We run dense pallet storage in several dry, unheated warehouses and maintain the equipment with our own fitters.
We need a two-way pallet shuttle: a battery cart that runs inside a storage lane and moves pallets along it. We will take 200 a year.

1. It runs in under a pallet resting on the rail tops, lifts it, carries it and sets it down. It works by handset from the aisle, in lanes up to 60 m.
2. Pallets are 1250 across the lane by 1000 along it, 1500 kg gross. Undersides may sag 5 mm below the rail tops. Carried pallets clear the rails by at least 20 mm.
3. Speed is 1.0 m/s empty and 0.8 m/s loaded. A lift or a lowering takes 3 s at most.
4. It must fit our racks: rail walls 1016 mm apart, ledges 840 mm apart between their inner edges, rail tops 170 mm above the ledges, cross beams 105 mm below them.
5. Length is 1250 mm at most, mass 300 kg at most.
6. Trucks move it between lanes on forks 150 mm wide, 430 mm between centres. The forks need 60 mm of height above the cross beams.
7. One charge lasts an 8-hour shift at 25 pallets an hour, with a mean run of 20 m.
8. It slows for obstacles, stops on touch and has a stop control at each end. From full speed it stops within 0.7 m, even if its supply fails. Stop functions meet PL d of ISO 13849.
9. A dead shuttle can be made to set its load down, and be drawn out, from either of its ends.
10. One fitter changes the battery within 10 minutes, with the shuttle in its lane.
11. Each shuttle comes with a short length of lane matching our racks, for tests and repairs. It allows a pallet to be carried 1 m, and its ends stop a loaded shuttle at full speed.

The maker is a sheet-metal and machining shop. It cannot machine a frame of this size after welding.

**Design reasoning**

## The space the racks leave

The shuttle has 170 mm between ledge and pallet. I put its top 160 above the ledges, which leaves 10 for sagging pallets. A stroke of 40 then carries the pallet 30 above the rails.

The lower body is 830 wide and hangs between the ledges. Four guide rollers measure 1012 over all between the walls. The fork strips lie 32 below the ledges, 73 above the beams.

I allow 250 kg for the shuttle, so 1750 kg loaded, or 17.2 kN on the ledges. The lift raises the pallet and about 35 kg of decks: 1535 x 9.81 = 15.1 kN.

## Four choices that set the layout

| Choice | Alternative | Why it loses |
|---|---|---|
| Four rack-and-pinion jacks | Screw jacks | A self-locking screw cannot let a dead shuttle's load sink |
| | Eccentrics of 20 mm throw | Less torque (301 against 346 N·m), but at top dead centre the load has no lever to come down |
| Eight wheels, 2.15 kN each | Four wheels, 4.3 kN each | Twice the tyre load and an eighth of the bearing life |
| All eight driven | Four driven | Braking empty at 3 m/s² needs friction of 0.31 on eight wheels, 0.61 on four |
| Two decks beside a fixed cover | One full platform | Each battery change would need a hatch in its loaded sheet, or the platform off its jacks |

## Lifting 15 kN in a body this shallow

Each jack has a 25 mm rack rod and a guide rod in oil-filled bushes. A pinion of module 2 with 23 teeth turns 100° for the stroke. The rods' depth sets the body's: lowered, the washer under each guide rod is 4 above the belly plate.

One motor drives the front and rear pinion shafts by two 10B-1 chains from a double sprocket, 14:24. They pull in opposite directions, so what they leave on the reducer's shaft is mainly a couple: 3.5 kN x 21 mm = 74 N·m.

- Needed: 15.06 kN x 0.023 m = 346 N·m at the pinions. Through 24:14 and 80 % efficiency that is 252 N·m at the reducer, which is rated 310. At 90 % in the reducer, the motor gives 1.1 of its 1.6 N·m.
- Speed: 3000 rpm / 256 x 14/24 = 6.8 rpm, about 16 mm/s, so 2.5 s a stroke.
- Holding: 0.8 N·m at the motor, against a brake of 3.2.

Each deck is a 4 mm S355 channel on jacks 918 apart. Half the pallet load spread over 1000 mm bends it with 770 N·m; over 6160 mm³ that is 125 MPa.

## Driving and stopping

One 600 W motor with a 15:1 reducer drives the front axle by chain. A long chain links the rear axle, and four short ones drive the neighbouring wheels.

- Cruising loaded, at 2 % rolling resistance: 343 N, against 495 N continuous.
- Top speed: 200 rpm on 100 mm wheels, 1.05 m/s.
- Peak force is 1480 N. From 0.8 m/s loaded, the motor stops the shuttle in 0.39 m, with 20 ms of delay and ignoring rolling resistance.
- If the supply fails, the brake gives 3.2 x 15 / 0.05 = 960 N and stops it in 0.58 m, plus its own delay.

Guards at each end hold the shuttle to 0.1 m/s when they see an obstacle. From there it stops in about 8 mm, within the 16 mm depth of the bumper.

The wheel overhangs its two 6205 bearings, so the outer one carries 1.24 times the wheel load, 2.66 kN. Rated 14 kN, it lasts (14 / 2.66)³ = 146 million turns, or 46,000 km loaded.

## A frame that is never machined

Wheel housings and jacks bolt to 10 mm side plates, whose holes are finished before welding. A single shaft from wheel to wheel would need all its bearings in line across the welded frame. So each wheel and jack has its own short shaft. At the end axles and the jacks, cross shafts join left and right through chain couplings, which take up the misalignment. This also lets each jack come out alone.

| Pieces | Material | Process, and what it asks |
|---|---|---|
| Side plates, bearers | S235, 10 and 8 mm | Laser; small holes and slots finished before welding |
| End plates, cross members | S235, 4 mm | Laser and bend; inside radius 5 |
| Decks | S355, 4 mm | Laser and bend; ends welded in |
| Treads | Aluminium, 3 mm | Punched and embossed |
| Cover | DC01, 2 mm | Laser and bend |
| Wheel housings, hubs | C45 | Turned; bearing bore open from one side |
| Axles | 42CrMo4 | Turned and ground; undercut shoulders |
| Racks; pinions | 42CrMo4; 16MnCr5 | Racks milled, pinions hobbed; hardened, ground |
| Tyres | TPU | Moulded onto knurled hubs |
| Chain shoes | Acetal | Milled |
| Rails | S355, 4 mm | Punched flat, roll formed, galvanised |

Motors, reducers, bearings, chains, couplings, sensors, drivers and battery are bought. At 200 a year, moulding, hardening, roll forming and galvanising need outside suppliers, not yet chosen.

## Chains that stretch

The travel motor slides 8 mm to tension its chain. Rollers in slots take up the short travel chains and the rear lift chain. Acetal shoes take up the two long ones.

## Power, stops and a dead shuttle

A 48 V, 30 Ah battery feeds two servo drivers. Stop buttons, bumpers and guards have their own leads to a safety controller, separate from the CAN network. Leads pass the cross members in rubber grommets; none runs to the moving decks.

Under each end is a 24 V socket that works a release relay in each motor's lead. The brakes open, and the lift motor's shorted windings slow the sinking load. A slot in each fork pad takes a towing hook.

## The lane that comes with it

Two 3700 mm rails stand on four cross beams. Two 500 J buffers at each end meet the end faces in line with the side plates. A loaded shuttle at 1.05 m/s has 0.5 x 1750 x 1.05² = 965 J.

## Assembly and service

1. Weld and coat the frame; fit inner sensors and geared motors, then the end faces.
2. Pass the axle units in from outside, through their sprockets.
3. Lower in the jacks, racks down and key seats up, which times all four.
4. Fit wheels, cross shafts and chains.
5. Build the electrics on the belly plate and screw it on from below.
6. Fit battery, cover and decks; tighten the rods through the decks, then screw on the treads.

For a battery change, six cover screws, two thumb screws and two plugs come undone. The battery weighs 14 kg.

## Check against the brief

| Need | Verdict |
|---|---|
| 1. Lane work, handset over 60 m | Drives and radio provided; the handset isn't in the model yet and must be chosen; radio range to be tested |
| 2. 1500 kg, sag, clearance | Met by calculation: 5 mm below a sagging pallet, and 25 mm above the rails if its ends droop as much |
| 3. Speeds, lift time | Met by calculation: 1.05 m/s, 2.5 s |
| 4. Rack fit | Met as drawn: 2 mm a side at the rollers, 5 at the body; rack and weld tolerances, still to be settled, must fit in that |
| 5. Length, mass | Length met, 1132 over the bumpers; 250 kg is an estimate, to be weighed |
| 6. Forks | Met: 73 mm, on strips 206 wide |
| 7. Shift on one charge | To be tested: 200 loaded runs of 20 m at 343 N take 0.38 kWh at the wheels, of 1.44 in the battery; empty runs, lifts, losses and controls come on top, and cold takes capacity. The buyer must name the lowest temperature, to choose the battery for it |
| 8. Stopping | Missed on touch, which is felt only on the middle 470 of 975 mm; a foot at either side is not. Before release, the safety edge must span the full width of each end, clear of the sensors and the lane's buffers. One straight edge cannot: counted from the end plate's lower edge, the buffers leave it room only below 43 mm, and outside the lower body the end face starts at 44. Still to be worked out is how to divide the edge or move the buffers, leaving no gap that a foot fits, and how to wire it; the model still has the 470 mm edge. Stopping takes 0.39 m by motor, about 0.6 m by brake; both to be tested, and PL d to be worked out for each stop function. Each end has a stop button and guards that slow the shuttle |
| 9. Dead shuttle | Provided at both ends; sinking time and pull to be tested |
| 10. Battery change | To be timed |
| 11. Short lane | 2100 mm of travel, met; buffers 1000 J against 560 J at 0.8 m/s, to be tested; floor anchors aren't in the model yet, and must be sized for the impact |

Weak spots still open:

- If a loaded shuttle meets the buffers at 1.05 m/s with its motor still pushing at peak force, a 70 mm stroke has to take 965 + 1480 x 0.07 = 1069 J, more than their 1000. They need a higher rating.
- Rigidly mounted wheels will not share the load evenly, so real bearing life will be shorter. It must be recalculated for the worst wheel.
- At peak pull the chains bend the front axle with about 196 N·m, which is 134 MPa at its 24.6 mm undercut. Fatigue at that notch has yet to be checked.
- The rack flanks may see about 1300 MPa with their teeth 0.2° out of square, and the tolerances can stack up to 0.27°. The rack's tang needs a closer fit, or the flanks a sum that clears them at 0.27°.
- Between supports the rail's ledge carries the wheels as a cantilever. Its bending and twist must be calculated first, then a load test must prove it.

design.py (build123d, millimetres) builds the pieces and their assembly, and ends with product, the parts list, where each made piece names the folder of its shop programs. Its other words: bodies: what moves as one, the first standing still; joins: how the copies of a body hold; joints: a tree, each at 0 in the pose drawn; stops: copies that meet at the end of a range; couples: gears, screws, belts and cables; cables: drawn only; order: each copy with the way it comes from, and how far; show: about six seconds of the product at work; carries: the load of its use; yearly: how many are made in a year; spec: the ratings, loads, sizes and flows of such a product; drives: what moves each axis; tools: tool points with their payload; tolerances: datums, sizes and fits that matter, by piece. Part 1 of 5:

FILE: design.py
"""Two-way pallet shuttle for 1500 kg, on a short length of its lane.

x runs across the lane and y along it; the control end faces -y. Heights on the cart count from the lower edge of its end plates.
"""
import functools
import math

from build123d import *


# ---------------------------------------------------------------- body and frame
WIDTH, LENGTH, HEIGHT = 975, 1100, 185
CART_Z = 140  # the cart's lower edge above the floor: a truck's forks pass between belly and cross beams
BODY_W, NOTCH_H, NOTCH_R = 830, 44, 10  # the lower body hangs between the rail ledges
PLATE_T, BEND_R = 4, 5  # end plates, cross members and decks
FASCIA_T, SIDE_T, BELLY_T = 1.5, 10, 4
COVER_Z, COVER_T, COVER_W, COVER_L = 174, 2, 560, 1082
COVER_LIP, COVER_LIP_L, COVER_END_W = 16, 920, 550  # unscrewed, the cover slides out over an end face, where it is gripped
FRAME_H = COVER_Z - COVER_T
END_Y = LENGTH / 2 - FASCIA_T  # outer face of an end plate
INNER_Y = END_Y - PLATE_T
SIDE_X = BODY_W / 2 - SIDE_T  # inner face of a side plate
SIDE_H, SIDE_SHOULDER = 163, 110
FLANGE, TOP_FLANGE = 36, 56
CROSS_Y, CROSS_TOP_W, CROSS_END_H = 145, 544, 130
SHOE_X, CHAIN_WAY = 321, 30  # the long chains pass the cross members here
CHAIN_WINDOWS = [(14, 73), (85, FRAME_H)]  # from and to: the lower runs have room to sag, the upper ones to follow their shoes
POWER_WAY, SIGNAL_WAY, SAFETY_WAY, WAY_D = (-245, 110), (-200, 34), (-90, 110), 30  # grommets in the cross members
BEARER_X, BEARER_T, LIFT_SLIDE = 266, 8, 3
TRAVEL_FLANGE_X, PILOT_PLATE, PILOT_PLATE_T = 264, 94, 5  # the travel reducer is piloted in a plate that slides on its bearer
TRAVEL_SLIDE, SLIDE_BACK, SHAFT_WAY = 10, 2, 56  # 2 to close a new motor chain, and 8 to take up 3.3 % of wear
BELLY_L = 1076
BELLY_SCREWS = [(s * x, e * y) for e in (-1, 1) for y, xs in ((526, (150, 380)), (168, (60, 380))) for x in xs for s in (-1, 1)]
STRIP_X, STRIP_W, STRIP_L, STRIP_T = 216, 206, 1000, 3
LUG_X, LUG_Y, LUG_W, LUG_L, LUG_T = 335, 500, 22, 64, 8
PAD_Y, PAD_W, PAD_L = 503, 210, 40
TOW_Y, TOW_SLOT = 500, (50, 16)  # through pad and belly, for the hook that draws a dead cart out of its lane
RELEASE_X, RELEASE_Y, RELEASE_OUT = 35, 465, 7  # behind each pad, and flatter than it, is a socket that opens a dead cart's brakes

# ---------------------------------------------------------------- end faces
SKIRT_Z, SWEEP_R, STEP_R, DECK_GAP = 114, 960, 8, 2  # the deck ends sweep up toward the middle
FASCIA_LOW, FASCIA_TOP, FASCIA_TOP_W, FASCIA_DROP = 13, 165, 530, 12
FASCIA_SCREWS = [(s * x, z) for x, z in ((255, 153), (400, 23)) for s in (-1, 1)]
COVER_SCREWS, COVER_SCREW_Y = (-184, 0, 184), 530
LASER_WINDOWS = [(0, 145, 50, 22), (-450, 81, 50, 25)]  # x, z, width, height
CELL_WINDOWS = [(-356, 54, 35, 11), (356, 54, 35, 11), (454, 91, 20, 11)]
UP_XS, UP_Y, UP_SLOT = (-235, 235), 522, (45, 8)  # the pallet sensors look up through the cover
PANEL_Z, LAMP_XS, LAMP_D, BUTTON_XS, BUTTON_D = 110, (-243, -161), 16, (161, 243), 22
WELL_X, WELL_WINDOW, WELL_R, WELL_LAP = 110, (130, 60), 6, 2  # at the far end, mushroom and charging socket lie in a well
WELL_DEEP, WELL_T, WELL_HOLES = 16, 2, (32, -32)  # both stay behind the fascia's face
BUMPER_Z, BUMPER_L, BUMPER_H, BUMPER_OUT = 44, 470, 28, 16
BUMPER_SCREWS, BUMPER_LEAD_X, BUMPER_LEAD_D, BUMPER_TAIL = (-180, 0, 180), 110, 12, 10
EYE_XS, EYE_D, EYE_L = (-252, 252), 12, 42
BRACKET_T, BRACKET_LEG, BRACKET_HOLE_X, BRACKET_HOLE_DROP = 3, 22.5, 10, 15.5
LASER, LASER_HOLES = (50, 45, 21), [(-19, 14), (19, 38)]  # width, depth, height
LASER_TILT, LASER_BACK = 6, 1.5  # the middle laser looks up at the next stored pallet, whose edge it meets from 1330 to 480 ahead
CELL, CELL_HOLES = (31, 20, 11), [(-12.7, 14), (12.7, 14)]  # 25.4 between the holes
WING_WAY_Y, WING_WAY_Z, WING_WAY_D = 535, 86, 20
LASER_KEY_D = 7  # holes over the middle laser's screws

# ---------------------------------------------------------------- decks
DECK_W, STROKE = 205, 40
DECK_X = (WIDTH - DECK_W) / 2
TREAD_T, BAR_RISE, TREAD_W, TREAD_L = 3, 1, 197, 1090
DECK_Z = HEIGHT - BAR_RISE - TREAD_T  # top of the channel
INNER_SKIRT_Z = 139
BAR_L, BAR_W, BAR_PITCH, TREAD_PITCH, TREAD_ROWS = 34, 3, 12.5, 66, 16
TREAD_SCREWS = [(x, k * TREAD_PITCH) for k in (-7, -2, 2, 7) for x in (-86, 86)]

# ---------------------------------------------------------------- travel drive
LEDGE_Z, WHEEL_D, WHEEL_W, WHEEL_X = 25, 100, 50, 430  # WHEEL_X: its inner face
AXLE_Z = LEDGE_Z + WHEEL_D / 2
RIM_D, BOSS_D, RECESS_D, RECESS_DEEP = 85, 40, 66, 23  # the wheel is dished over its outer bearing, which so takes 1.24 times the wheel's load
SHAFT_D, SLIP, SHOULDER_D = 25, 0.03, 32  # all hubs slip on
SEAT_D = SHAFT_D + 0.015  # ground to m5, a drive fit in the bearings, whose C3 clearance allows for it
UNDERCUT_D, UNDERCUT_W, UNDERCUT_R, UNDERCUT_RAMP = 24.6, 2.5, 1, 15  # DIN 509 E1 x 0.2, between a shoulder and its ground seat
UNDERCUT_FLOOR = UNDERCUT_W - (SEAT_D - UNDERCUT_D) / 2 / math.tan(math.radians(UNDERCUT_RAMP))
STUB_END_X, SHAFT_END_X = 334, WHEEL_X + WHEEL_W - 0.5  # short of the hub's face, so that the end washer clamps hub, spacer and bearing against the shoulder
BEARING_D, BEARING_W, BEARING_RING, BEARING_SEAL, BEARING_CORNER = 52, 15, 33.6, 44, 1  # 6205-2RS C3
OUTER_BEARING_X, INNER_BEARING_X = 432, 367  # their inner faces
SHOULDER_L = OUTER_BEARING_X - INNER_BEARING_X - BEARING_W
AXLE_X = OUTER_BEARING_X - SHOULDER_L / 2
SPACER_D, SPACER_BORE, SPACER_L = 32, SHAFT_D + 0.2, WHEEL_X + RECESS_DEEP - OUTER_BEARING_X - BEARING_W
HOUSING_FLANGE_D, HOUSING_FLANGE_T, HOUSING_PCD = 92, 8, 76
PILOT_D, PILOT_PLAY, PILOT_L, HOUSING_D, HOUSING_LIP_D, HOUSING_LIP = 62, 0.3, 12, 60, 46, 3
NOSE_D, NOSE_X = 62, WHEEL_X + RECESS_DEEP - 1.5
BORE_CLIP = (55, 2, 2.15)  # DIN 472 52: groove diameter, thickness, groove width
SHAFT_CLIP = (23.9, 1.2, 1.3)  # DIN 471 25
KEY_W, KEY_H, KEY_SUNK, KEY_L, COUPLING_KEY_L, LONG_KEY_L = 8, 7, 4, 22, 32, 50  # DIN 6885 A
KEYWAYS, KEY_PLAY = {32: (10, 19.3), 25: (8, 15.8), 20: (6, 12.8)}, 0.05  # DIN 6885 hub keyways D10: the key's width, and the reach from the axis
WASHER_T, END_WASHER, SPROCKET_WASHER = 8, (34, 10), (44, 12)  # diameter and screw
END_TAPS = {10: 22, 12: 28}  # DIN 332 threads in shaft ends, and their depth
CHAIN_08B = (12.7, 8.51, 7.75, 11.8, 1.6, 7, 4.45, 17)  # ISO 606: pitch, roller, inner width, plate height and thickness, tooth width, pin and its length
CHAIN_10B = (15.875, 10.16, 9.65, 14.7, 1.7, 9, 5.08, 19.6)
# chain, teeth, bore, boss length, hub diameter, length
TRAVEL_SPROCKET = (CHAIN_08B, 18, SHAFT_D, 9, 48, 30)
MOTOR_SPROCKET = (CHAIN_08B, 18, 20, 9, 48, 30)
LIFT_SPROCKET = (CHAIN_10B, 24, SHAFT_D, 0, 50, LONG_KEY_L + 1)
LIFT_DRIVE_SPROCKET, DRIVE_ROWS = (CHAIN_10B, 14, 32, 0, 52, 53), (0, 21)  # one hub with a row of teeth for each lift chain
# Each wheel and each jack has a short shaft of its own. Cross shafts join them through chain couplings, which take up what the welded frame is out of line.
COUPLING_HUB, COUPLING_X, COUPLING_GAP = (CHAIN_08B, 14, SHAFT_D, 0, 42, 36), 210, 7
COUPLED_END_X, CROSS_END_X = COUPLING_X + COUPLING_GAP / 2, COUPLING_X - COUPLING_GAP / 2
SET_SCREW_BACK = 7  # from the hub's end
CHAIN_SLACK = 0.4  # centres stand this much closer than whole links ask
WHEELBASE, BOGIE, MOTOR_SPAN = (n * CHAIN_08B[0] - CHAIN_SLACK for n in (55, 10, 9))
TRAVEL_MOTOR_Y = MOTOR_SPAN - WHEELBASE / 2
SPROCKET_XS = [INNER_BEARING_X - k * TRAVEL_SPROCKET[5] for k in range(3)]  # outer faces: bogie, link and motor chain
TRAVEL_LANES = [x - TRAVEL_SPROCKET[3] - CHAIN_08B[5] / 2 for x in SPROCKET_XS]
SPROCKET_KEY_XS = [x - TRAVEL_SPROCKET[5] / 2 for x in SPROCKET_XS]
WHEEL_KEY_X = 465.5
ROLLER_X, ROLLER_Y, ROLLER_D, ROLLER_W, ROLLER_CORE_L = 476, 440, 60, 24, 28
CORNER_Z, CORNER_T, CORNER_ROOT, CORNER_NOSE = 30, 12, 60, 30
# A shoe is a bridge over a long chain's lower run. Two of them raise the link chain's upper run, and two press the front lift chain's down: by 50, which takes up 13.
SHOE_W, SHOE_H, SHOE_T, SHOE_BAR, SHOE_R, SHOE_LEAD = 64, 84, 20, 12, 5, 1.5
SHOE_SLOT_X, SHOE_SLOT_DROPS, SHOE_SCREW_Z = 23.5, (8, 75), 97
SHOE_TOPS = (105.5, 171.5, 105.5, 161.5)  # set for new chains: left and right on the front cross member, then on the rear one
FLAT_WASHER_T = 1.6
# An idler is a roller on a bolt, clamped in an upright slot. It is drawn set for a new chain, and goes down as the chain wears.
IDLER_D, IDLER_W, IDLER_CORE_L, IDLER_GAP = 40, 20, 24, 0.2
IDLER_SPACER_D, IDLER_SPACER_BORE, IDLER_WASHER_T = 22, 10.2, 2
BOGIE_IDLER_Y, BOGIE_IDLER_DROP = (WHEELBASE - BOGIE) / 2, 30  # on each bogie chain's upper run: it takes up 3.1 %
BOGIE_IDLER_SPACER_L = SIDE_X - TRAVEL_LANES[0] - IDLER_CORE_L / 2

# ---------------------------------------------------------------- lift drive
MODULE, PINION_TEETH, PINION_FACE, PINION_L, PINION_LEAD, BACKLASH = 2, 23, 26, 28, 1, 0.1  # PINION_L: over its shoulders
PINION_R = MODULE * PINION_TEETH / 2
LIFT_Z, JACK_Y, JACK_LOW, JACK_TOP = 102, 459, 52, 165
JACK_BEARING_W, JACK_RIM = 18, 5  # double-row 4205-2RS C3, for the overhung pull of the chains; the rim holds its circlip
JACK_T, JACK_W = PINION_L + 2 * (JACK_BEARING_W + JACK_RIM), 120
JACK_X = SIDE_X - JACK_T / 2
ROD_D, ROD_Y, RACK_PITCH_LINE = 25, 35, 8  # the rack stands on the +y side of every pinion
ROD_PLAY = 0.1  # the sleeves close by half of it when they are pressed in
SHAFT_OFFSET = ROD_Y - RACK_PITCH_LINE - PINION_R
LIFT_YS = [e * JACK_Y + SHAFT_OFFSET for e in (-1, 1)]
JACK_SCREWS = [(y, z) for y in (-52, 52) for z in (-42, 50)]  # from the housing's middle and the shaft's height
JACK_DOWELS, JACK_TAP, DOWEL_L, DOWEL_TAP = [(0, -38), (0, 38)], 17, 20, 8
DOWEL_D, DOWEL_PRESS_D, DOWEL_SLIP_D, DOWEL_DRILL = 8.01, 7.98, 8.02, 7.8  # 8 m6: pressed into the side plate (P7), and a slip fit in the housing (F7)
DOWEL_SLOT = (10, 8.05)  # the lower dowel places the housing; the upper one lies in an upright slot, and only keeps it plumb
GREASE_WAY, GREASE_TAP, NIPPLE_HOLE_D = (30, 25), 10, 16  # it opens on the rack's teeth, above the pinion
SLEEVE_D, SLEEVE_L, SLEEVE_PRESS, SLEEVE_FLANGE_D, SLEEVE_FLANGE_T = 30, 25, 0.05, 34, 2.5
WIPER_D, WIPER_L = 35, 4  # sealing ring G 25x35x4
JACK_PLATE, JACK_PLATE_R = (JACK_T, JACK_W, DECK_Z - PLATE_T - JACK_TOP), 6
JACK_PLATE_SCREWS = [(x, y) for x in (-27, 27) for y in (-48, 48)]
ROD_SEAT_D, ROD_SUNK = 26, 3  # the rods find their own place under the plate, and are tightened last, through the deck
TANG_SLOT, TANG_PLAY, TANG_H = (37, 17), 0.06, ROD_SUNK + 0.2
TANG_TOLERANCE = 0.01  # either way, on each flat and each flank; the play also holds the plate's zinc
ROD_HEAD_D, ROD_HEAD_SUNK, ROD_KEY_D = 19, 6, 10
ROD_LOW = JACK_LOW - STROKE  # the guide rod's washer meets the lower sleeve's flange at full stroke
ROD_L = JACK_TOP + ROD_SUNK - ROD_LOW
RACK_FLAT = (26, 108)  # it ends below the wiper at full stroke
MESH_Z = LIFT_Z - PINION_R * (2 * math.pi * round(PINION_TEETH / 4) / PINION_TEETH - math.pi / 2)  # the gap that is in mesh when lowered
RACK_GAPS = [MESH_Z - ROD_LOW + k * math.pi * MODULE for k in range(-9, 3)]
REDUCER_SHOULDER = 5  # from a reducer's flange
LIFT_SPROCKET_XS = [BEARER_X + REDUCER_SHOULDER + LIFT_DRIVE_SPROCKET[5] - row for row in DRIVE_ROWS]  # outer faces, front and rear
LIFT_LANES = [x - CHAIN_10B[5] / 2 for x in LIFT_SPROCKET_XS]
LIFT_KEY_XS = [x - LONG_KEY_L / 2 for x in LIFT_SPROCKET_XS]
# A lift sprocket and two spacers fill the shaft from the bearing's inner ring to a circlip; the longer spacer lies inside the front sprocket, and outside the rear one.
JACK_RING_X = JACK_X - PINION_L / 2 - JACK_BEARING_W
JACK_SPACER_L, SPROCKET_SPACER_L = JACK_RING_X - LIFT_SPROCKET_XS[0], DRIVE_ROWS[1]
LIFT_CLIP_X = LIFT_SPROCKET_XS[1] - LIFT_SPROCKET[5]
LIFT_MOTOR_Y = LIFT_YS[1] - 228.5  # chains of 106 and 48 links would be taut at 690.1 and 228.8
LIFT_IDLER_Y, LIFT_IDLER_DROP = 312, 45  # inside the rear chain, on its lower run, which is always the slack one: it takes up 2.2 %
LIFT_IDLER_SPACER_L = LIFT_LANES[1] - IDLER_CORE_L / 2 - BEARER_X - BEARER_T
LIFT_TURN = math.degrees(STROKE / PINION_R)
SWITCH_R, SWITCH_L, SWITCH_X = 44, 50, 286
SWITCHES = [(LIFT_YS[1] + s * SWITCH_R * math.sin(math.radians(LIFT_TURN / 2)), LIFT_Z - SWITCH_R * math.cos(math.radians(LIFT_TURN / 2))) for s in (-1, 1)]
TARGET = (-SWITCH_R * math.cos(math.radians(LIFT_TURN / 2)), -SWITCH_R * math.sin(math.radians(LIFT_TURN / 2)))  # a screw head on the sprocket

# ---------------------------------------------------------------- geared motors
# Square-flange planetary reducers, sizes 90 and 120; the second is the heavy kind, with its output on taper roller bearings:
# flange, pilot, bolt circle, bolt, body diameter, length, shaft diameter, shaft length, flange thickness, key length, thread in the shaft
TRAVEL_REDUCER = (90, 80, 100, 6, 80, 110, 20, 40, 10, 28, None)
LIFT_REDUCER = (120, 110, 130, 8, 115, 170, 32, 57, 15, 50, SPROCKET_WASHER[1])
TRAVEL_RATIO, LIFT_RATIO = 15, 256
MOTOR_SQUARE, MOTOR_PILOT, MOTOR_PCD, MOTOR_SHAFT, MOTOR_SHAFT_L, MOTOR_FLANGE_T = 80, 70, 90, 19, 35, 8  # 80 mm servo flange
TRAVEL_STACK, LIFT_STACK, BRAKE_L, ENCODER_L = 100, 90, 40, 26

# ---------------------------------------------------------------- electrics
BATTERY, BATTERY_X, BATTERY_FOOT, SOCKET_Y, SOCKET_Z = (298, 275, 110), 95, 4, 90, 85
TRAY_T, TRAY_H, TRAY_PLAY, TRAY_SCREWS = 2, 40, 2, [(x, y) for x in (-70, 70) for y in (-110, 110)]
BATTERY_Z = TRAY_T + BATTERY_FOOT
DATA_Y = -35  # the battery's CAN socket
STRAP_W, STRAP_LIP, STRAP_L, PILLAR_X = 36, 10, 344, 162
FOAM_L, FOAM_T, FOAM_FITTED = 280, 6, 4
STRAP_H = BATTERY_Z + BATTERY[2] + FOAM_FITTED
FOOT_T = 2  # the feet of the bought units
DRIVER, DRIVERS, DRIVER_HOLES = (140, 100, 35), [(165, -255), (-180, 255)], [(x, y) for x in (-76, 76) for y in (-35, 35)]
DRIVER_PORTS = {"plus": (-52, 35), "minus": (-40, 35), "safe": (12, 35), "speed": (26, 35), "bus": (40, 35), "motor": (0, -25), "encoder": (30, 0)}
FUSE_AT, FUSE_HOLES = (-150, 98), [(-46, 0), (46, 0)]
CONTACTOR_AT, CONTACTOR_HOLES = (-245, 98), [(0, -32), (0, 32)]
POST_AT, POST_HOLES = (-120, 52), [(-20, 0), (20, 0)]
CONVERTER_AT, CONVERTER_HOLES = (-242, 22), [(-36, 0), (36, 0)]
SAFETY, SAFETY_AT, SAFETY_HOLES = (96, 22.5, 100), (-136, 8), [(-54, 0), (54, 0)]
SAFETY_ROWS = {-5.5: ("board", "speed", "travel", "front left guard", "front right guard", "front edge", "reset", "off"),
               5.5: ("mirror", "power", "lift", "stop", "rear edge", "rear left guard", "rear right guard")}
SAFETY_PORTS = {name: (11 * (k - 3.5), y) for y, row in SAFETY_ROWS.items() for k, name in enumerate(row)}
RELAY, RELAY_AT, RELAY_HOLES = (30, 30, 30), (-168, 52), [(0, -21), (0, 21)]
RELAY_PORTS = {"out": (-10, 9), "in": (10, 9), "minus": (10, -9), "on": (0, -9), "off": (-10, -9)}
PRECHARGE, PRECHARGE_AT, PRECHARGE_HOLES = (48, 20, 30), (-145, 128), [(-30, 0), (30, 0)]
PRECHARGE_PORTS, PORT = {"coil": (-16, 0), "out": (0, 0), "in": (16, 0)}, 8
RELEASE, RELEASES, RELEASE_HOLES = (30, 70, 35), [(50, -240), (-78, 240)], [(0, -41), (0, 41)]  # a release relay in each motor's lead
RELEASE_PORTS, MOTOR_PORT = {"link": (0, 29), "motor": (0, 12), "driver": (0, -8), "socket": (0, -28)}, 16
HUB_XS, HUB_Y, HUB_HOLES, HUB_PORT_Z = (-125, 125), -390, [(-82, 0), (82, 0)], 16
HUB_PORTS, HUB_BUS = [18 * (k - 3.5) for k in range(8)], (-40, 40)
ANTENNA_AT, ANTENNA_D, BUZZER_AT = (-60, -310), 12, (-78, -60)
BOARD, BOARD_AT, BOARD_HOLES, STANDOFF_L = (120, 80, 1.6), (-185, -68), [(x, y) for x in (-55, 55) for y in (-35, 35)], 8
BOARD_PLUGS = {"J1": (-44, 32), "J6": (-34, 32), "J11": (-24, 32), "J3": (-11, 32), "J5": (4, 32), "J10": (19, 32), "J12": (33, 32),
               "J9": (-42, -32), "J2": (-24, -32), "J4": (-4, -32), "J8": (42, -32)}
BOX_T, BOX_W, BOX_L, HOOD_W, HOOD_H = 1.5, 176, 90, 136, 50
MOUNT_D, MOUNT_H, MOUNTS = 15, 10, [(x, y) for x in (-79, 79) for y in (-33, 33)]
BOARD_Z = MOUNT_H + STANDOFF_L
CLIP_BASE, CLIP_BORE, CLIP_H = 20, 12, INNER_Y - WING_WAY_Y
WING_LEAD_Z, WING_CLIP_X, CELL_CLIP_X = 69, 310, 285  # these clips keep the leads off the lift chains
CHARGE_CLIP, REAR_CLIP, FRONT_CLIP = (-274, 255), (-296, 255), (-204, -235)
SAFETY_CLIP_X, GUARD_CLIP_X, SAFETY_CLIP_YS = -15, 15, (235, 400)  # at each end: a row for the leads of buttons and bumper, and one for guards and release socket

# ---------------------------------------------------------------- lane and pallet
RAIL_T, RAIL_L, RAIL_Y, RAIL_WALL_X, RAIL_H, RAIL_LEDGE, RAIL_TOP, RAIL_LIP = 4, 3700, 260, 508, 170, 88, 62, 25  # a short length of the lane
RAIL_FLARE, RAIL_FLARE_ANGLE = 18, 30  # the walls lean out at the top, and lead in a cart that is lowered 20 off the middle
RAIL_WALL_H = RAIL_H - RAIL_FLARE / math.tan(math.radians(RAIL_FLARE_ANGLE))
RAIL_MARK_D, RAIL_MARK_PITCH, RAIL_MARKS, WALL_MARK_Z = 8, 50, 72, 124  # a row of holes along the wall, and one along the ledge's lip
LEDGE_LIP, LIP_MARK_Z = 32, -20  # the holes keep clear of the bend
BEAM, BEAM_WALL, BEAM_YS = (1400, 50, 60), 2, (-1650, -550, 550, 1650)  # the beams lie on the floor without uprights
SUPPORT_SCREW_ZS, SUPPORT_TOP, SUPPORT_FOOT, SUPPORT_FLANGE = (75, 115), 135, 170, 46  # heights above the ledge
SUPPORT_HOLES, SUPPORT_HOLE_D = [(20, -15), (20, -80)], 12
STOP_Y, STOP_T, STOP_R, STOP_W, STOP_L, STOP_H = 1700, 6, 8, 160, 140, 90  # the ends of a full lane lie farther off
STOP_SCREW_YS, STOP_SCREW_X, GUSSET_TOE = (50, 110), 50, 70
STOP_Z = STOP_T + STOP_H / 2  # its middle, above the ledge
BUFFER_X, BUFFER_D, BUFFER_L, BUFFER_STUD = 400, 70, 100, 28
PALLET, PALLET_Y, SLATS, SLAT_W = (1250, 1000, 90), 1110, 8, 100

PITCHES = {3: 0.5, 4: 0.7, 5: 0.8, 6: 1, 8: 1.25, 10: 1.5, 12: 1.75}
CLEAR = {3: 3.4, 4: 4.5, 5: 5.5, 6: 6.6, 8: 9, 10: 11, 12: 13.5}
CORE = {3: 2.5, 4: 3.3, 5: 4.2, 6: 5, 8: 6.8, 10: 8.5, 12: 10.2}
EDGE, ROD_EDGE = 0.5, 1  # chamfers on turned pieces, and on rods
SINK = 2.24  # ISO 10642 heads, times the thread
DECK_HOLE = 8  # wide, so that the countersink leaves a land

UP, DOWN, RIGHT, LEFT, BACK, FORE = (0, 0, 1), (0, 0, -1), (1, 0, 0), (-1, 0, 0), (0, 1, 0), (0, -1, 0)
STANDING = (Align.CENTER, Align.CENTER, Align.MIN)
HANGING = (Align.CENTER, Align.CENTER, Align.MAX)


# ================================================================ sketches and sums that several pieces share
def square_circle(pcd):
    """Four places on a bolt circle, on its diagonals."""
    return [(x * pcd / math.sqrt(8), y * pcd / math.sqrt(8)) for x in (-1, 1) for y in (-1, 1)]


def spread(centres, holes):
    return [(x + u, y + v) for x, y in centres for u, v in holes]


def bent_section(path, t, r, plane):
    """Sheet of thickness t that lies left of a path, bent at its corners to the inside radius r."""
    ways = [(Vector(b) - Vector(a)).normalized() for a, b in zip(path, path[1:])]
    lefts = [Vector(-w.Y, w.X) * t for w in ways]
    shifts = [lefts[0], *((a + b) / (1 + a.dot(b) / t ** 2) for a, b in zip(lefts, lefts[1:])), lefts[-1]]
    near, far = [Vector(p) for p in path], [Vector(p) + s for p, s in zip(path, shifts)]
    with BuildSketch(plane) as section:
        with BuildLine():
            Polyline(*near, *reversed(far), close=True)
        make_face()
        for a, b, p, q in zip(ways, ways[1:], near[1:], far[1:]):
            inside, outside = (q, p) if a.cross(b).Z > 0 else (p, q)
            fillet(section.vertices().sort_by_distance(inside)[0], r)
            fillet(section.vertices().sort_by_distance(outside)[0], r + t)
    return section.sketch


def half_section(points):
    """A turned piece's half section through (radius, z)."""
    with BuildSketch(Plane.XZ) as section:
        with BuildLine():
            Polyline(*points, close=True)
        make_face()
    return section.sketch


def ring_section(bore, outside, length, edge=EDGE):
    a, b = bore / 2, outside / 2
    return [(a, edge), (a + edge, 0), (b - edge, 0), (b, edge), (b, length - edge), (b - edge, length), (a + edge, length), (a, length - edge)]


def bar_section(d, low, high, edge):
    return [(0, low), (d / 2 - edge, low), (d / 2, low + edge), (d / 2, high - edge), (d / 2 - edge, high), (0, high)]


def journal(shoulder, seat_w, end):
    """A shaft's half section from its shoulder out to one end: undercut, bearing seat, and the length that hubs slip on."""
    s, seat, slip = math.copysign(1, end), SEAT_D / 2, (SHAFT_D - SLIP) / 2
    undercut = [(SHOULDER_D / 2, shoulder), (UNDERCUT_D / 2, shoulder), (UNDERCUT_D / 2, shoulder + s * UNDERCUT_FLOOR), (seat, shoulder + s * UNDERCUT_W)]
    if end == shoulder + s * seat_w:
        return undercut + [(seat, end - s * EDGE), (seat - EDGE, end), (0, end)]
    return undercut + [(seat, shoulder + s * seat_w), (slip, shoulder + s * (seat_w + 1)), (slip, end - s * EDGE), (slip - EDGE, end), (0, end)]


def keyway_section(bore):
    width, reach = KEYWAYS[bore]
    with BuildSketch() as section:
        Rectangle(reach, width + KEY_PLAY, align=(Align.MIN, Align.CENTER))
    return section.sketch


def key_seats(seats):
    """Pockets (middle, length) in a shaft along z, open toward +x."""
    with BuildSketch(Plane.YZ.offset(SHAFT_D / 2 - KEY_SUNK)) as pockets:
        for z, length in seats:
            with Locations((0, z)):
                SlotOverall(length, KEY_W, rotation=90)
    return pockets.sketch


def tap_drill_depth(d, depth):
    return depth + math.ceil(2.5 * PITCHES[d])


def sweep_z(x, drop):
    """Height at x of the arc that runs this far below a deck end's lower edge."""
    return SKIRT_Z + SWEEP_R - math.sqrt((SWEEP_R + drop) ** 2 - (WIDTH / 2 - x) ** 2)


def face_outline(low, top, top_w, drop):
    """An end face: notched for the ledges below, stepped down under the deck ends above."""
    wing, step = (WIDTH / 2, SKIRT_Z - drop), (top_w / 2, sweep_z(top_w / 2, drop))
    with BuildSketch(Plane.XZ) as outline:
        with BuildLine():
            Polyline(step, (top_w / 2, top), (0, top), (0, low), (BODY_W / 2, low), (BODY_W / 2, NOTCH_H), (WIDTH / 2, NOTCH_H), wing)
            RadiusArc(wing, step, SWEEP_R + drop)
        make_face()
        fillet(outline.vertices().sort_by_distance(step)[0], STEP_R + drop)
        fillet(outline.vertices().sort_by_distance((BODY_W / 2, NOTCH_H))[0], NOTCH_R)
        fillet(outline.vertices().group_by(Axis.X)[-1], 2)
        mirror(about=Plane.YZ)
    return outline.sketch


def face_openings(rear):
    """What passes through both the fascia and the end plate; the rear has the well's window in place of the buttons' holes."""
    with BuildSketch(Plane.XZ) as openings:
        for x, z, w, h in LASER_WINDOWS + CELL_WINDOWS:
            with Locations((x, z)):
                RectangleRounded(w, h, 2)
        for xs, z, d in ((LAMP_XS, PANEL_Z, LAMP_D + 0.3), (EYE_XS, BUMPER_Z, EYE_D), (BUMPER_SCREWS, BUMPER_Z, CLEAR[5]), ([BUMPER_LEAD_X], BUMPER_Z, BUMPER_LEAD_D)):
            with Locations([(x, z) for x in xs]):
                Circle(d / 2)
        if rear:
            with Locations((WELL_X, PANEL_Z)):
                RectangleRounded(*WELL_WINDOW, WELL_R)
        else:
            with Locations([(x, PANEL_Z) for x in BUTTON_XS]):
                Circle((BUTTON_D + 0.3) / 2)
    return openings.sketch


def facing(point, way):
    return Plane(point, z_dir=way).location


def pitch_radius(chain, teeth):
    return chain[0] / 2 / math.sin(math.pi / teeth)


def lift_idler_z():
    """The idler's axis when it lies on the rear lift chain's lower run, which slopes from the drive sprocket down to the lift sprocket."""
    small, large = (pitch_radius(*wheel[:2]) for wheel in (LIFT_DRIVE_SPROCKET, LIFT_SPROCKET))
    slope = math.asin((large - small) / (LIFT_YS[1] - LIFT_MOTOR_Y))
    return LIFT_Z - (LIFT_IDLER_Y - LIFT_MOTOR_Y) * math.tan(slope) - (small - CHAIN_10B[3] / 2 - IDLER_GAP - IDLER_D / 2) / math.cos(slope)


def idler_slot(y, z, drop):
    """The slot in which an idler's bolt goes down from (y, z)."""
    with BuildSketch() as slot:
        with Locations((y, z - drop / 2)):
            SlotCenterToCenter(drop, CLEAR[10], rotation=90)
    return slot.sketch


def folded_tray(halves, height, t):
    """A floor at z = 0 and four walls with open corners; halves are half its outside sizes."""
    with BuildPart() as tray:
        for plane, half, other in ((Plane.XZ, *halves), (Plane.YZ, *halves[::-1])):
            extrude(bent_section([(-half, height), (-half, 0), (half, 0), (half, height)], t, t, plane), amount=other - 3 * t, both=True)
    return tray.part


def spacer(bore, outside, length):
    with BuildPart() as ring:
        revolve(half_section(ring_section(bore, outside, length)), Axis.Z)
    return ring.part


# ================================================================ frame
BRACKET_FACE_HOLES = [(x + s * BRACKET_HOLE_X, z - unit[2] / 2 - BRACKET_HOLE_DROP) for windows, unit in ((LASER_WINDOWS, LASER), (CELL_WINDOWS, CELL))
                      for x, z, _, _ in windows for s in (-1, 1)]
BRACKET_TOP_HOLES = [(x + s * BRACKET_HOLE_X, END_Y - UP_Y + CELL[2] / 2 + BRACKET_HOLE_DROP) for x in UP_XS for s in (-1, 1)]
END_BELLY_HOLES = [(x, y + END_Y) for x, y in BELLY_SCREWS if y < -JACK_Y]
CROSS_BELLY_HOLES = [(x, y - CROSS_Y) for x, y in BELLY_SCREWS if 0 < y < JACK_Y]
AXLE_YS = [-WHEELBASE / 2, WHEELBASE / 2, BOGIE - WHEELBASE / 2, WHEELBASE / 2 - BOGIE]
SIDE_TAPS = [(y + u, AXLE_Z + v) for y in AXLE_YS for u, v in square_circle(HOUSING_PCD)]
SIDE_HOLES, SIDE_DOWELS, NIPPLES = ([(e * JACK_Y + y, LIFT_Z + z) for e in (-1, 1) for y, z in holes] for holes in (JACK_SCREWS, JACK_DOWELS, [GREASE_WAY]))
SHOE_HOLES = [(s * SHOE_X + u, SHOE_SCREW_Z) for s in (-1, 1) for u in (-SHOE_SLOT_X, SHOE_SLOT_X)]
BOGIE_IDLER_Z, LIFT_IDLER_Z = round(AXLE_Z + pitch_radius(*TRAVEL_SPROCKET[:2]) + CHAIN_08B[3] / 2 + IDLER_GAP + IDLER_D / 2, 1), round(lift_idler_z(), 1)
TILTED = Pos(Y=LASER_BACK) * Rotation(-LASER_TILT, 0, 0)  # the middle laser, seen from its window
LASER_KEYS = [Pos(0, PLATE_T, LASER_WINDOWS[0][1]) * TILTED * Pos(x, y) for x, y in LASER_HOLES]  # the axes of its screws
LASER_KEY_HOLES = [(key.position.X, key.position.Y + (FRAME_H - key.position.Z) * math.tan(math.radians(LASER_TILT))) for key in LASER_KEYS]


@functools.cache
def make_side_plate():
    """x runs along the cart and y up."""
    flange_y = END_Y - FLANGE - 1
    with BuildPart() as plate:
        with BuildSketch():
            with BuildLine():
                Polyline((0, 0), (flange_y, 0), (flange_y, PLATE_T), (INNER_Y - 6, PLATE_T), (INNER_Y, PLATE_T + 6), (INNER_Y, SIDE_SHOULDER), (INNER_Y - 12, SIDE_H),
                         (0, SIDE_H), close=True)
            make_face()
            with Locations((INNER_Y, WING_WAY_Z)):
                SlotCenterToCenter(2 * (INNER_Y - WING_WAY_Y), WING_WAY_D, mode=Mode.SUBTRACT)
            mirror(about=Plane.YZ)
        extrude(amount=SIDE_T)
        for e in (-1, 1):
            extrude(idler_slot(e * BOGIE_IDLER_Y, BOGIE_IDLER_Z, BOGIE_IDLER_DROP), amount=SIDE_T, mode=Mode.SUBTRACT)
        for places, d in (([(y, AXLE_Z) for y in AXLE_YS], PILOT_D), (NIPPLES, NIPPLE_HOLE_D), (SIDE_TAPS, 6), (SIDE_HOLES, CLEAR[8]), (SIDE_DOWELS, DOWEL_PRESS_D)):
            with Locations(places):
                Hole(d / 2)
    return plate.part


def end_plate(rear):
    """A channel whose web is the end face; its outside lies at y = 0."""
    with BuildPart() as plate:
        extrude(bent_section([(TOP_FLANGE, FRAME_H), (0, FRAME_H), (0, 0), (FLANGE, 0)], PLATE_T, BEND_R, Plane.YZ), amount=WIDTH / 2, both=True)
        extrude(face_outline(0, FRAME_H, WIDTH - 2 * (DECK_W + DECK_GAP), DECK_GAP), amount=TOP_FLANGE, both=True, mode=Mode.INTERSECT)
        extrude(face_openings(rear), amount=PLATE_T, both=True, mode=Mode.SUBTRACT)
        with BuildSketch(Plane.XY.offset(FRAME_H)):
            with Locations([(x, END_Y - UP_Y) for x in UP_XS]):
                SlotOverall(*UP_SLOT)
        extrude(amount=-PLATE_T, mode=Mode.SUBTRACT)
        with Locations([facing((x, 0, z), FORE) for x, z in FASCIA_SCREWS]):
            Hole(4 / 2, PLATE_T)
        with Locations([(x, END_Y - COVER_SCREW_Y, FRAME_H) for x in COVER_SCREWS] + [(x, y, PLATE_T) for x, y in END_BELLY_HOLES]):
            Hole(4 / 2, PLATE_T)
        with Locations([(x, y, FRAME_H) for x, y in LASER_KEY_HOLES]):
            Hole(LASER_KEY_D / 2, PLATE_T)
        with Locations([facing((x, 0, z), FORE) for x, z in BRACKET_FACE_HOLES] + [facing((x, y, FRAME_H), UP) for x, y in BRACKET_TOP_HOLES]):
            CounterSinkHole(CLEAR[3] / 2, 3 * SINK / 2, PLATE_T, 90)
    return plate.part


@functools.cache
def make_end_plate():
    return end_plate(rear=False)


@functools.cache
def make_rear_plate():
    return end_plate(rear=True)


@functools.cache
def make_button_well():
    """Its rim is welded behind the rear plate's window."""
    tray = folded_tray([size / 2 + WELL_LAP + WELL_T for size in WELL_WINDOW], WELL_DEEP + WELL_T - FASCIA_T - PLATE_T, WELL_T)
    with BuildPart() as well:
        add(tray)
        with Locations([(x, 0) for x in WELL_HOLES]):
            Hole((BUTTON_D + 0.3) / 2)
    return well.part


@functools.cache
def make_cross_member():
    """A channel that is open toward the nearer end, where it serves as a cable duct."""
    with BuildPart() as member:
        extrude(bent_section([(FLANGE, FRAME_H), (0, FRAME_H), (0, 0), (FLANGE, 0)], PLATE_T, BEND_R, Plane.YZ), amount=SIDE_X, both=True)
        with BuildSketch(Plane.XZ):
            with Locations((CROSS_TOP_W / 2, CROSS_END_H)):
                RectangleRounded(SIDE_X, FRAME_H, 6, align=Align.MIN)
            for low, high in CHAIN_WINDOWS:
                with Locations((SHOE_X, low)):
                    RectangleRounded(CHAIN_WAY, high - low, 3, align=(Align.CENTER, Align.MIN))
            with Locations([(-x, z) for x, z in (POWER_WAY, SIGNAL_WAY, SAFETY_WAY)]):
                Circle(WAY_D / 2)
            mirror(about=Plane.YZ)
        extrude(amount=FLANGE, both=True, mode=Mode.SUBTRACT)
        with Locations([facing((x, 0, z), FORE) for x, z in SHOE_HOLES]):
            Hole(CLEAR[6] / 2, PLATE_T)
        with Locations([(x, y, PLATE_T) for x, y in CROSS_BELLY_HOLES]):
            Hole(4 / 2, PLATE_T)
    return member.part


# top edge, the middle of the reducer's slide, its length, the opening's width, further holes (place, diameter), and idlers' slots
TRAVEL_BEARER = ([(500, 34), (310, 45), (290, 128), (180, 128)], (SLIDE_BACK - TRAVEL_SLIDE / 2 - TRAVEL_MOTOR_Y, AXLE_Z), TRAVEL_SLIDE, SHAFT_WAY, [], [])
LIFT_BEARER = ([(524, 34), (514, 90), (414, 90), (395, 55), (328, 55), (328, 100), (304, 166), (174, 166)], (LIFT_MOTOR_Y, LIFT_Z), LIFT_SLIDE, LIFT_REDUCER[1] + 0.4,
               [((LIFT_YS[1], LIFT_Z), LIFT_SPROCKET[4] + 6)] + [(place, EYE_D + 0.5) for place in SWITCHES], [(LIFT_IDLER_Y, LIFT_IDLER_Z, LIFT_IDLER_DROP)])


def bearer_blank(top_edge, centre, slide, opening, holes, idlers):
    """A plate from cross member to end plate, with an opening in which a geared motor slides to tension its chain."""
    start = CROSS_Y + PLATE_T
    with BuildPart() as blank:
        with BuildSketch() as outline:
            with BuildLine():
                Polyline((start, 120), (start, PLATE_T + 6), (start + 6, PLATE_T), (INNER_Y - 6, PLATE_T), (INNER_Y, PLATE_T + 6), (INNER_Y, 34), *top_edge, close=True)
            make_face()
            fillet([outline.vertices().sort_by_distance(p)[0] for p in top_edge], 6)
            with Locations(centre):
                SlotCenterToCenter(slide, opening, mode=Mode.SUBTRACT)
        extrude(amount=BEARER_T)
        for place, d in holes:
            with Locations(place):
                Hole(d / 2)
        for idler in idlers:
            extrude(idler_slot(*idler), amount=BEARER_T, mode=Mode.SUBTRACT)
    return blank.part


def bearer(reducer, top_edge, centre, slide, *openings):
    blank = bearer_blank(top_edge, centre, slide, *openings)
    with BuildPart() as plate:
        add(blank)
        with BuildSketch():
            with Locations(spread([centre], square_circle(reducer[2]))):
                SlotCenterToCenter(slide, CLEAR[reducer[3]])
        extrude(amount=BEARER_T, mode=Mode.SUBTRACT)
    return plate.part


@functools.cache
def make_travel_bearer():
    return bearer(TRAVEL_REDUCER, *TRAVEL_BEARER)


@functools.cache
def make_lift_bearer():
    return bearer(LIFT_REDUCER, *LIFT_BEARER)


@functools.cache
def make_pilot_plate():
    """It takes the travel reducer's pilot, so that the bearer's opening is small and leaves room for long slots."""
    _, pilot, pcd, bolt = TRAVEL_REDUCER[:4]
    with BuildPart() as plate:
        with BuildSketch():
            RectangleRounded(PILOT_PLATE, PILOT_PLATE, 6)
        extrude(amount=PILOT_PLATE_T)
        Hole((pilot + 0.4) / 2)
        with Locations(square_circle(pcd)):
            Hole(CLEAR[bolt] / 2)
    return plate.part


ROLLER_SEAT = (ROLLER_X - BODY_W / 2, 0, CORNER_T / 2)


@functools.cache
def make_corner_plate():
    """Carries a guide roller; x points away from the side plate."""
    nose = ROLLER_SEAT[0] + CORNER_NOSE / 2
    with BuildPart() as plate:
        with BuildSketch() as outline:
            Polygon((0, -CORNER_ROOT / 2), (nose, -CORNER_NOSE / 2), (nose, CORNER_NOSE / 2), (0, CORNER_ROOT / 2), align=None)
            fillet(outline.vertices().group_by(Axis.X)[-1], 6)
        extrude(amount=CORNER_T / 2, both=True)
        with Locations(ROLLER_SEAT):
            Hole(10 / 2)
    return plate.part


HUBS = [(e * x, e * HUB_Y) for e in (1, -1) for x in HUB_XS]
FLOOR_SCREWS = (spread(DRIVERS, DRIVER_HOLES) + spread([FUSE_AT], FUSE_HOLES) + spread([CONTACTOR_AT], CONTACTOR_HOLES) + spread([POST_AT], POST_HOLES)
                + spread([CONVERTER_AT], CONVERTER_HOLES) + spread(HUBS, HUB_HOLES) + spread([(BATTERY_X, 0)], TRAY_SCREWS)
                + spread([SAFETY_AT], SAFETY_HOLES) + spread([RELAY_AT], RELAY_HOLES) + spread([PRECHARGE_AT], PRECHARGE_HOLES) + spread(RELEASES, RELEASE_HOLES))
RELEASE_SOCKETS = [(e * RELEASE_X, e * RELEASE_Y) for e in (-1, 1)]
PILLARS = [(BATTERY_X + s * PILLAR_X, 0) for s in (-1, 1)]
BELLY_TAPS = FLOOR_SCREWS + spread([BOARD_AT], MOUNTS)


@functools.cache
def make_belly_plate():
    with BuildPart() as plate:
        with BuildSketch():
            RectangleRounded(BODY_W, BELLY_L, 4)
            with Locations((0, -TOW_Y), (0, TOW_Y)):
                SlotOverall(*TOW_SLOT, mode=Mode.SUBTRACT)
        extrude(amount=BELLY_T)
        for places, d in ((BELLY_SCREWS, CLEAR[4] + 1), (BELLY_TAPS, 4), (PILLARS, 5), ([ANTENNA_AT], ANTENNA_D + 0.4), ([BUZZER_AT], BUTTON_D + 0.3),
                          (RELEASE_SOCKETS, LAMP_D + 0.3)):
            with Locations(places):
                Hole(d / 2)
    return plate.part


def rounded_plate(w, length, r, t):
    with BuildPart() as plate:
        with BuildSketch():
            RectangleRounded(w, length, r)
        extrude(amount=t)
    return plate.part


@functools.cache
def make_fork_strip():
    return rounded_plate(STRIP_W, STRIP_L, 20, STRIP_T)


@functools.cache
def make_fork_lug():
    return rounded_plate(LUG_W, LUG_L, 6, LUG_T)


@functools.cache
def make_fork_pad():
    """+y points toward the cart's end."""
    with BuildPart() as pad:
        with BuildSketch():
            RectangleRounded(PAD_W, PAD_L, 6)
            with Locations((0, TOW_Y - PAD_Y)):
                SlotOverall(*TOW_SLOT, mode=Mode.SUBTRACT)
        extrude(amount=LUG_T)
    return pad.part


# ================================================================ skin
def fascia(rear):
    """Its back lies at y = 0."""
    with BuildPart() as sheet:
        extrude(face_outline(FASCIA_LOW, FASCIA_TOP, FASCIA_TOP_W, FASCIA_DROP), amount=FASCIA_T, dir=FORE)
        fillet(sheet.edges().filter_by(Axis.Y).group_by(Axis.Z)[-1] + sheet.edges().filter_by(Axis.Y).group_by(Axis.Z)[0], 2)
        extrude(face_openings(rear), amount=FASCIA_T, both=True, mode=Mode.SUBTRACT)
        with Locations([facing((x, 0, z), FORE) for x, z in FASCIA_SCREWS]):
            Hole(CLEAR[4] / 2)
    return sheet.part


@functools.cache
def make_fascia():
    return fascia(rear=False)


@functools.cache
def make_rear_fascia():
    return fascia(rear=True)


@functools.cache
def make_centre_cover():
    """Its top lies at z = 0. Two lips stiffen it; the flat ends lie on the end plates."""
    half = COVER_W / 2
    with BuildPart() as cover:
        extrude(bent_section([(half, -COVER_LIP), (half, 0), (-half, 0), (-half, -COVER_LIP)], COVER_T, COVER_T, Plane.XZ), amount=COVER_LIP_L / 2, both=True)
        with BuildSketch():
            RectangleRounded(COVER_END_W, COVER_L, 3)
        extrude(amount=-COVER_T)
        with BuildSketch():
            with Locations([(x, e * UP_Y) for x in UP_XS for e in (-1, 1)]):
                SlotOverall(*UP_SLOT)
            with Locations([(x, e * COVER_SCREW_Y) for x in COVER_SCREWS for e in (-1, 1)]):
                Circle(CLEAR[5] / 2)  # wide, for the welded frame's scatter
        extrude(amount=-COVER_T, mode=Mode.SUBTRACT)
    return cover.part


DECK_SCREWS = spread([(JACK_X - DECK_X, e * JACK_Y) for e in (-1, 1)], JACK_PLATE_SCREWS)
ROD_KEY_HOLES = [(JACK_X - DECK_X, e * JACK_Y + y) for e in (-1, 1) for y in (-ROD_Y, ROD_Y)]


@functools.cache
def make_deck_channel():
    """Its top lies at z = 0, and the deep skirt on the +x side."""
    half = DECK_W / 2
    with BuildPart() as channel:
        extrude(bent_section([(half, SKIRT_Z - DECK_Z), (half, 0), (-half, 0), (-half, INNER_SKIRT_Z - DECK_Z)], PLATE_T, BEND_R, Plane.XZ),
                amount=LENGTH / 2 - PLATE_T, both=True)
        with Locations(DECK_SCREWS):
            CounterSinkHole(DECK_HOLE / 2, 6 * SINK / 2, PLATE_T, 90)
        with Locations(TREAD_SCREWS):
            Hole(4 / 2, PLATE_T)
        with Locations(ROD_KEY_HOLES):
            Hole(ROD_KEY_D / 2, PLATE_T)
    return channel.part


@functools.cache
def make_deck_end():
    """x points outward from the deck's middle; y is the height on the cart."""
    half, top = DECK_W / 2, DECK_Z + TREAD_T
    inner = (-half, sweep_z(DECK_X - half, 0))
    with BuildPart() as end:
        with BuildSketch() as outline:
            with BuildLine():
                Polyline(inner, (-half, top), (half, top), (half, SKIRT_Z))
                RadiusArc((half, SKIRT_Z), inner, SWEEP_R)
            make_face()
            fillet(outline.vertices().group_by(Axis.Y)[-1], 5)
            fillet(outline.vertices().sort_by_distance(inner)[0], STEP_R)
        extrude(amount=PLATE_T / 2, both=True)
    return end.part


# Blocks of three bars on a chequer: angle, first block, columns, rows.
TREAD_BLOCKS = [(45, (-TREAD_PITCH, -TREAD_PITCH * (TREAD_ROWS - 1) / 2), 3, TREAD_ROWS),
                (135, (-TREAD_PITCH / 2, -TREAD_PITCH * (TREAD_ROWS - 2) / 2), 2, TREAD_ROWS - 1)]
TREAD_GRIDS = [(angle, (x - k * BAR_PITCH * math.sin(math.radians(angle)), y + k * BAR_PITCH * math.cos(math.radians(angle))), columns, rows)
               for angle, (x, y), columns, rows in TREAD_BLOCKS for k in (-1, 0, 1)]


def tread_bar():
    with BuildPart() as bar:
        with BuildSketch():
            SlotOverall(BAR_L + 2 * BAR_RISE, BAR_W + 2 * BAR_RISE)
        extrude(amount=BAR_RISE, taper=45)
    return bar.part

@functools.cache
def make_tread_plate():
    bar = tread_bar()
    bars = [Location((x + i * TREAD_PITCH, y + j * TREAD_PITCH), angle) for angle, (x, y), columns, rows in TREAD_GRIDS for i in range(columns) for j in range(rows)]
    with BuildPart() as plate:
        Box(TREAD_W, TREAD_L, TREAD_T, align=STANDING)
        with Locations([(x, y, TREAD_T) for x, y in TREAD_SCREWS]):
            CounterSinkHole(CLEAR[4] / 2, 4 * SINK / 2, TREAD_T, 90)
        with Locations([Location((0, 0, TREAD_T)) * place for place in bars]):
            add(bar)
        with Locations(bars):
            add(bar, mode=Mode.SUBTRACT)
    return plate.part


def bracket_holes(unit, holes, seat=Location()):
    """The threads for the sensor, and those for the end plate."""
    shelf = -unit[2] / 2
    return [seat * Pos(x, y, shelf) for x, y in holes] + [facing((s * BRACKET_HOLE_X, 0, shelf - BRACKET_HOLE_DROP), FORE) for s in (-1, 1)]


def sensor_bracket(unit, holes, seat=Location()):
    """An angle behind a window, whose middle is the origin: the sensor lies on its shelf, at seat, and looks toward -y."""
    shelf = -unit[2] / 2
    front, rear = ((seat * Pos(0, y, shelf)).position for y in (0, unit[1]))
    corner = front - (rear - front) * front.Y / (rear.Y - front.Y)
    with BuildPart() as bracket:
        extrude(bent_section([(rear.Y, rear.Z), (0, corner.Z), (0, shelf - BRACKET_LEG)], BRACKET_T, BRACKET_T, Plane.YZ), amount=max(x for x, _ in holes) + 5.5, both=True)
        with Locations(bracket_holes(unit, holes, seat)):
            Hole(3 / 2, BRACKET_T)
    return bracket.part


@functools.cache
def make_laser_bracket():
    return sensor_bracket(LASER, LASER_HOLES)


@functools.cache
def make_slant_bracket():
    return sensor_bracket(LASER, LASER_HOLES, TILTED)


@functools.cache
def make_photocell_bracket():
    return sensor_bracket(CELL, CELL_HOLES)


# ================================================================ travel drive
HOUSING_END, HOUSING_NOSE = INNER_BEARING_X - HOUSING_LIP - BODY_W / 2, NOSE_X - BODY_W / 2
HOUSING_GROOVE = OUTER_BEARING_X + BEARING_W - BODY_W / 2
COUPLING_KEY_X, CROSS_KEY_X = COUPLED_END_X + COUPLING_HUB[5] / 2, CROSS_END_X - COUPLING_HUB[5] / 2
# key seats: middle and length
CROSS_SEATS = [(s * CROSS_KEY_X, COUPLING_KEY_L) for s in (-1, 1)]
STUB_SEATS = [(x - AXLE_X, KEY_L) for x in (WHEEL_KEY_X, SPROCKET_KEY_XS[0])]
DRIVE_SEATS = STUB_SEATS + [(x - AXLE_X, KEY_L) for x in SPROCKET_KEY_XS[1:]] + [(COUPLING_KEY_X - AXLE_X, COUPLING_KEY_L)]
AXLE_END, DRIVE_END, STUB_END, STUB_GROOVE = (x - AXLE_X for x in (SHAFT_END_X, COUPLED_END_X, STUB_END_X, SPROCKET_XS[1]))


def housing_section():
    """Three runs: body and pilot, the flange's rim and the nose, and the bore."""
    flange, pilot, body, nose, bore, lip = HOUSING_FLANGE_D / 2, (PILOT_D - PILOT_PLAY) / 2, HOUSING_D / 2, NOSE_D / 2, BEARING_D / 2, HOUSING_LIP_D / 2
    face, top, seat = HOUSING_FLANGE_T, HOUSING_NOSE, HOUSING_END + HOUSING_LIP
    return ([(body - 1, HOUSING_END), (body, HOUSING_END + 1), (body, -PILOT_L - 2), (pilot, -PILOT_L), (pilot, 0), (flange - EDGE, 0), (flange, EDGE)],
            [(flange, face - EDGE), (flange - EDGE, face), (nose, face), (nose, top - EDGE), (nose - EDGE, top)],
            [(bore + 0.8, top), (bore, top - 0.8), (bore, seat), (lip, seat), (lip, HOUSING_END)])


@functools.cache
def make_bearing_housing():
    """Its flange seats at z = 0, and its nose reaches into the wheel; two bearings lie between the lip and a circlip."""
    with BuildPart() as housing:
        revolve(half_section(sum(housing_section(), [])), Axis.Z)
        with Locations((0, 0, HOUSING_GROOVE)):
            Cylinder(BORE_CLIP[0] / 2, BORE_CLIP[2], align=STANDING, mode=Mode.SUBTRACT)
        with Locations(square_circle(HOUSING_PCD)):
            Hole(CLEAR[6] / 2)
    return housing.part


@functools.cache
def make_bearing_spacer():
    return spacer(SPACER_BORE, SPACER_D, SPACER_L)


@functools.cache
def make_bogie_idler_spacer():
    return spacer(IDLER_SPACER_BORE, IDLER_SPACER_D, BOGIE_IDLER_SPACER_L)


def hub_section():
    """Three runs: the rim, the bore, and the recess."""
    bore, rim, recess = SHAFT_D / 2, RIM_D / 2, RECESS_D / 2
    return ([(rim, 0), (rim, WHEEL_W)], [(bore + EDGE, WHEEL_W), (bore, WHEEL_W - EDGE), (bore, RECESS_DEEP + EDGE), (bore + EDGE, RECESS_DEEP)],
            [(recess, RECESS_DEEP), (recess, 1), (recess + 1, 0)])


@functools.cache
def make_wheel_hub():
    """z = 0 is the rim's inner face; the floor of the recess bears on the spacer. The rim is knurled and primed for the tyre."""
    with BuildPart() as hub:
        revolve(half_section(sum(hub_section(), [])), Axis.Z)
        extrude(keyway_section(SHAFT_D), amount=WHEEL_W, mode=Mode.SUBTRACT)
    return hub.part


TYRE_EDGE, TYRE_CROWN = 2, 0.25  # the crown is the mould's draft


@functools.cache
def make_tyre():
    rim, tread = RIM_D / 2, WHEEL_D / 2
    with BuildPart() as tyre:
        revolve(half_section([(rim, 0), (tread - TYRE_EDGE, 0), (tread - TYRE_CROWN, TYRE_EDGE), (tread, WHEEL_W / 2), (tread - TYRE_CROWN, WHEEL_W - TYRE_EDGE),
                              (tread - TYRE_EDGE, WHEEL_W), (rim, WHEEL_W)]), Axis.Z)
    return tyre.part


def sunk_washer(d, screw_d):
    with BuildPart() as washer:
        revolve(half_section(bar_section(d, 0, WASHER_T, EDGE)), Axis.Z)
        with Locations((0, 0, WASHER_T)):
            CounterSinkHole(CLEAR[screw_d] / 2, screw_d * SINK / 2, WASHER_T, 90)
    return washer.part


@functools.cache
def make_end_washer():
    return sunk_washer(*END_WASHER)


def shaft(section, seats=(), tapped=()):
    """A turned bar along z with rounded undercuts, key seats, and an M10 thread in each end whose height is listed."""
    with BuildPart() as bar:
        revolve(half_section(section), Axis.Z)
        undercut_corners = bar.edges().filter_by(GeomType.CIRCLE).filter_by(lambda edge: math.isclose(edge.radius, UNDERCUT_D / 2))
        if undercut_corners:
            fillet(undercut_corners, UNDERCUT_R)
        if seats:
            extrude(key_seats(seats), amount=KEY_H, dir=RIGHT, mode=Mode.SUBTRACT)
        for z in tapped:
            with Locations(facing((0, 0, z), UP if z > 0 else DOWN)):
                Hole(10 / 2, END_TAPS[10])
                Hole(CORE[10] / 2, tap_drill_depth(10, END_TAPS[10]))
    return bar.part


@functools.cache
def make_cross_shaft():
    """Bright bar h9, on which the couplings' hubs slip."""
    return shaft(bar_section(SHAFT_D - SLIP, -CROSS_END_X, CROSS_END_X, EDGE), CROSS_SEATS)


def axle(inner_end, seats):
    """The origin lies in the shoulder between its two bearings; the wheel sits toward +z."""
    return shaft(journal(-SHOULDER_L / 2, BEARING_W, inner_end)[::-1] + journal(SHOULDER_L / 2, BEARING_W, AXLE_END), seats, [AXLE_END])


@functools.cache
def make_drive_axle():
    return axle(DRIVE_END, DRIVE_SEATS)


def grooved(bar, z):
    """With a circlip's groove just below z."""
    with BuildPart() as cut:
        add(bar)
        with BuildSketch(Plane.XY.offset(z)):
            Circle(SHAFT_D)
            Circle(SHAFT_CLIP[0] / 2, mode=Mode.SUBTRACT)
        extrude(amount=-SHAFT_CLIP[2], mode=Mode.SUBTRACT)
    return cut.part


@functools.cache
def make_stub_axle():
    return grooved(axle(STUB_END, STUB_SEATS), STUB_GROOVE)


def tip_radius(chain, teeth):
    return round(pitch_radius(chain, teeth) + 0.28 * chain[1], 1)


def tooth_gap(chain, teeth):
    """ISO 606 gap on the +x axis: seat radius, flank radius, and the points (root, seat's end, flank's end, flank's centre) on its +y side."""
    seat, flank = 0.505 * chain[1] + 0.04, 0.12 * chain[1] * (teeth + 2)
    centre, half = Vector(pitch_radius(chain, teeth), 0), (135 - 90 / teeth) / 2
    out = Vector(-1, 0).rotate(Axis.Z, -half)
    pivot = centre + out * (seat + flank)
    return seat, flank, [centre - Vector(seat, 0), centre + out * seat, pivot - out.rotate(Axis.Z, math.degrees(0.9 * chain[1] / flank)) * flank, pivot]


def sprocket_section(chain, teeth, bore, boss, hub_d, length, rows=(0,)):
    """The turned blank, from the bore at z = 0 round the outside."""
    r, tip, hub, width, lead = bore / 2, tip_radius(chain, teeth), hub_d / 2, chain[5], chain[0] / 10
    points = [(r, EDGE), (r + EDGE, 0)] + ([(BOSS_D / 2 - EDGE, 0), (BOSS_D / 2, EDGE), (BOSS_D / 2, boss)] if boss else [])
    for row in rows:
        near, far = boss + row, boss + row + width
        points += ([(hub, near)] if row else []) + [(tip - 4 * lead, near), (tip, near + lead), (tip, far - lead), (tip - 4 * lead, far), (hub, far)]
    return points + [(hub, length - 1), (hub - 1, length), (r + EDGE, length), (r, length - EDGE)]
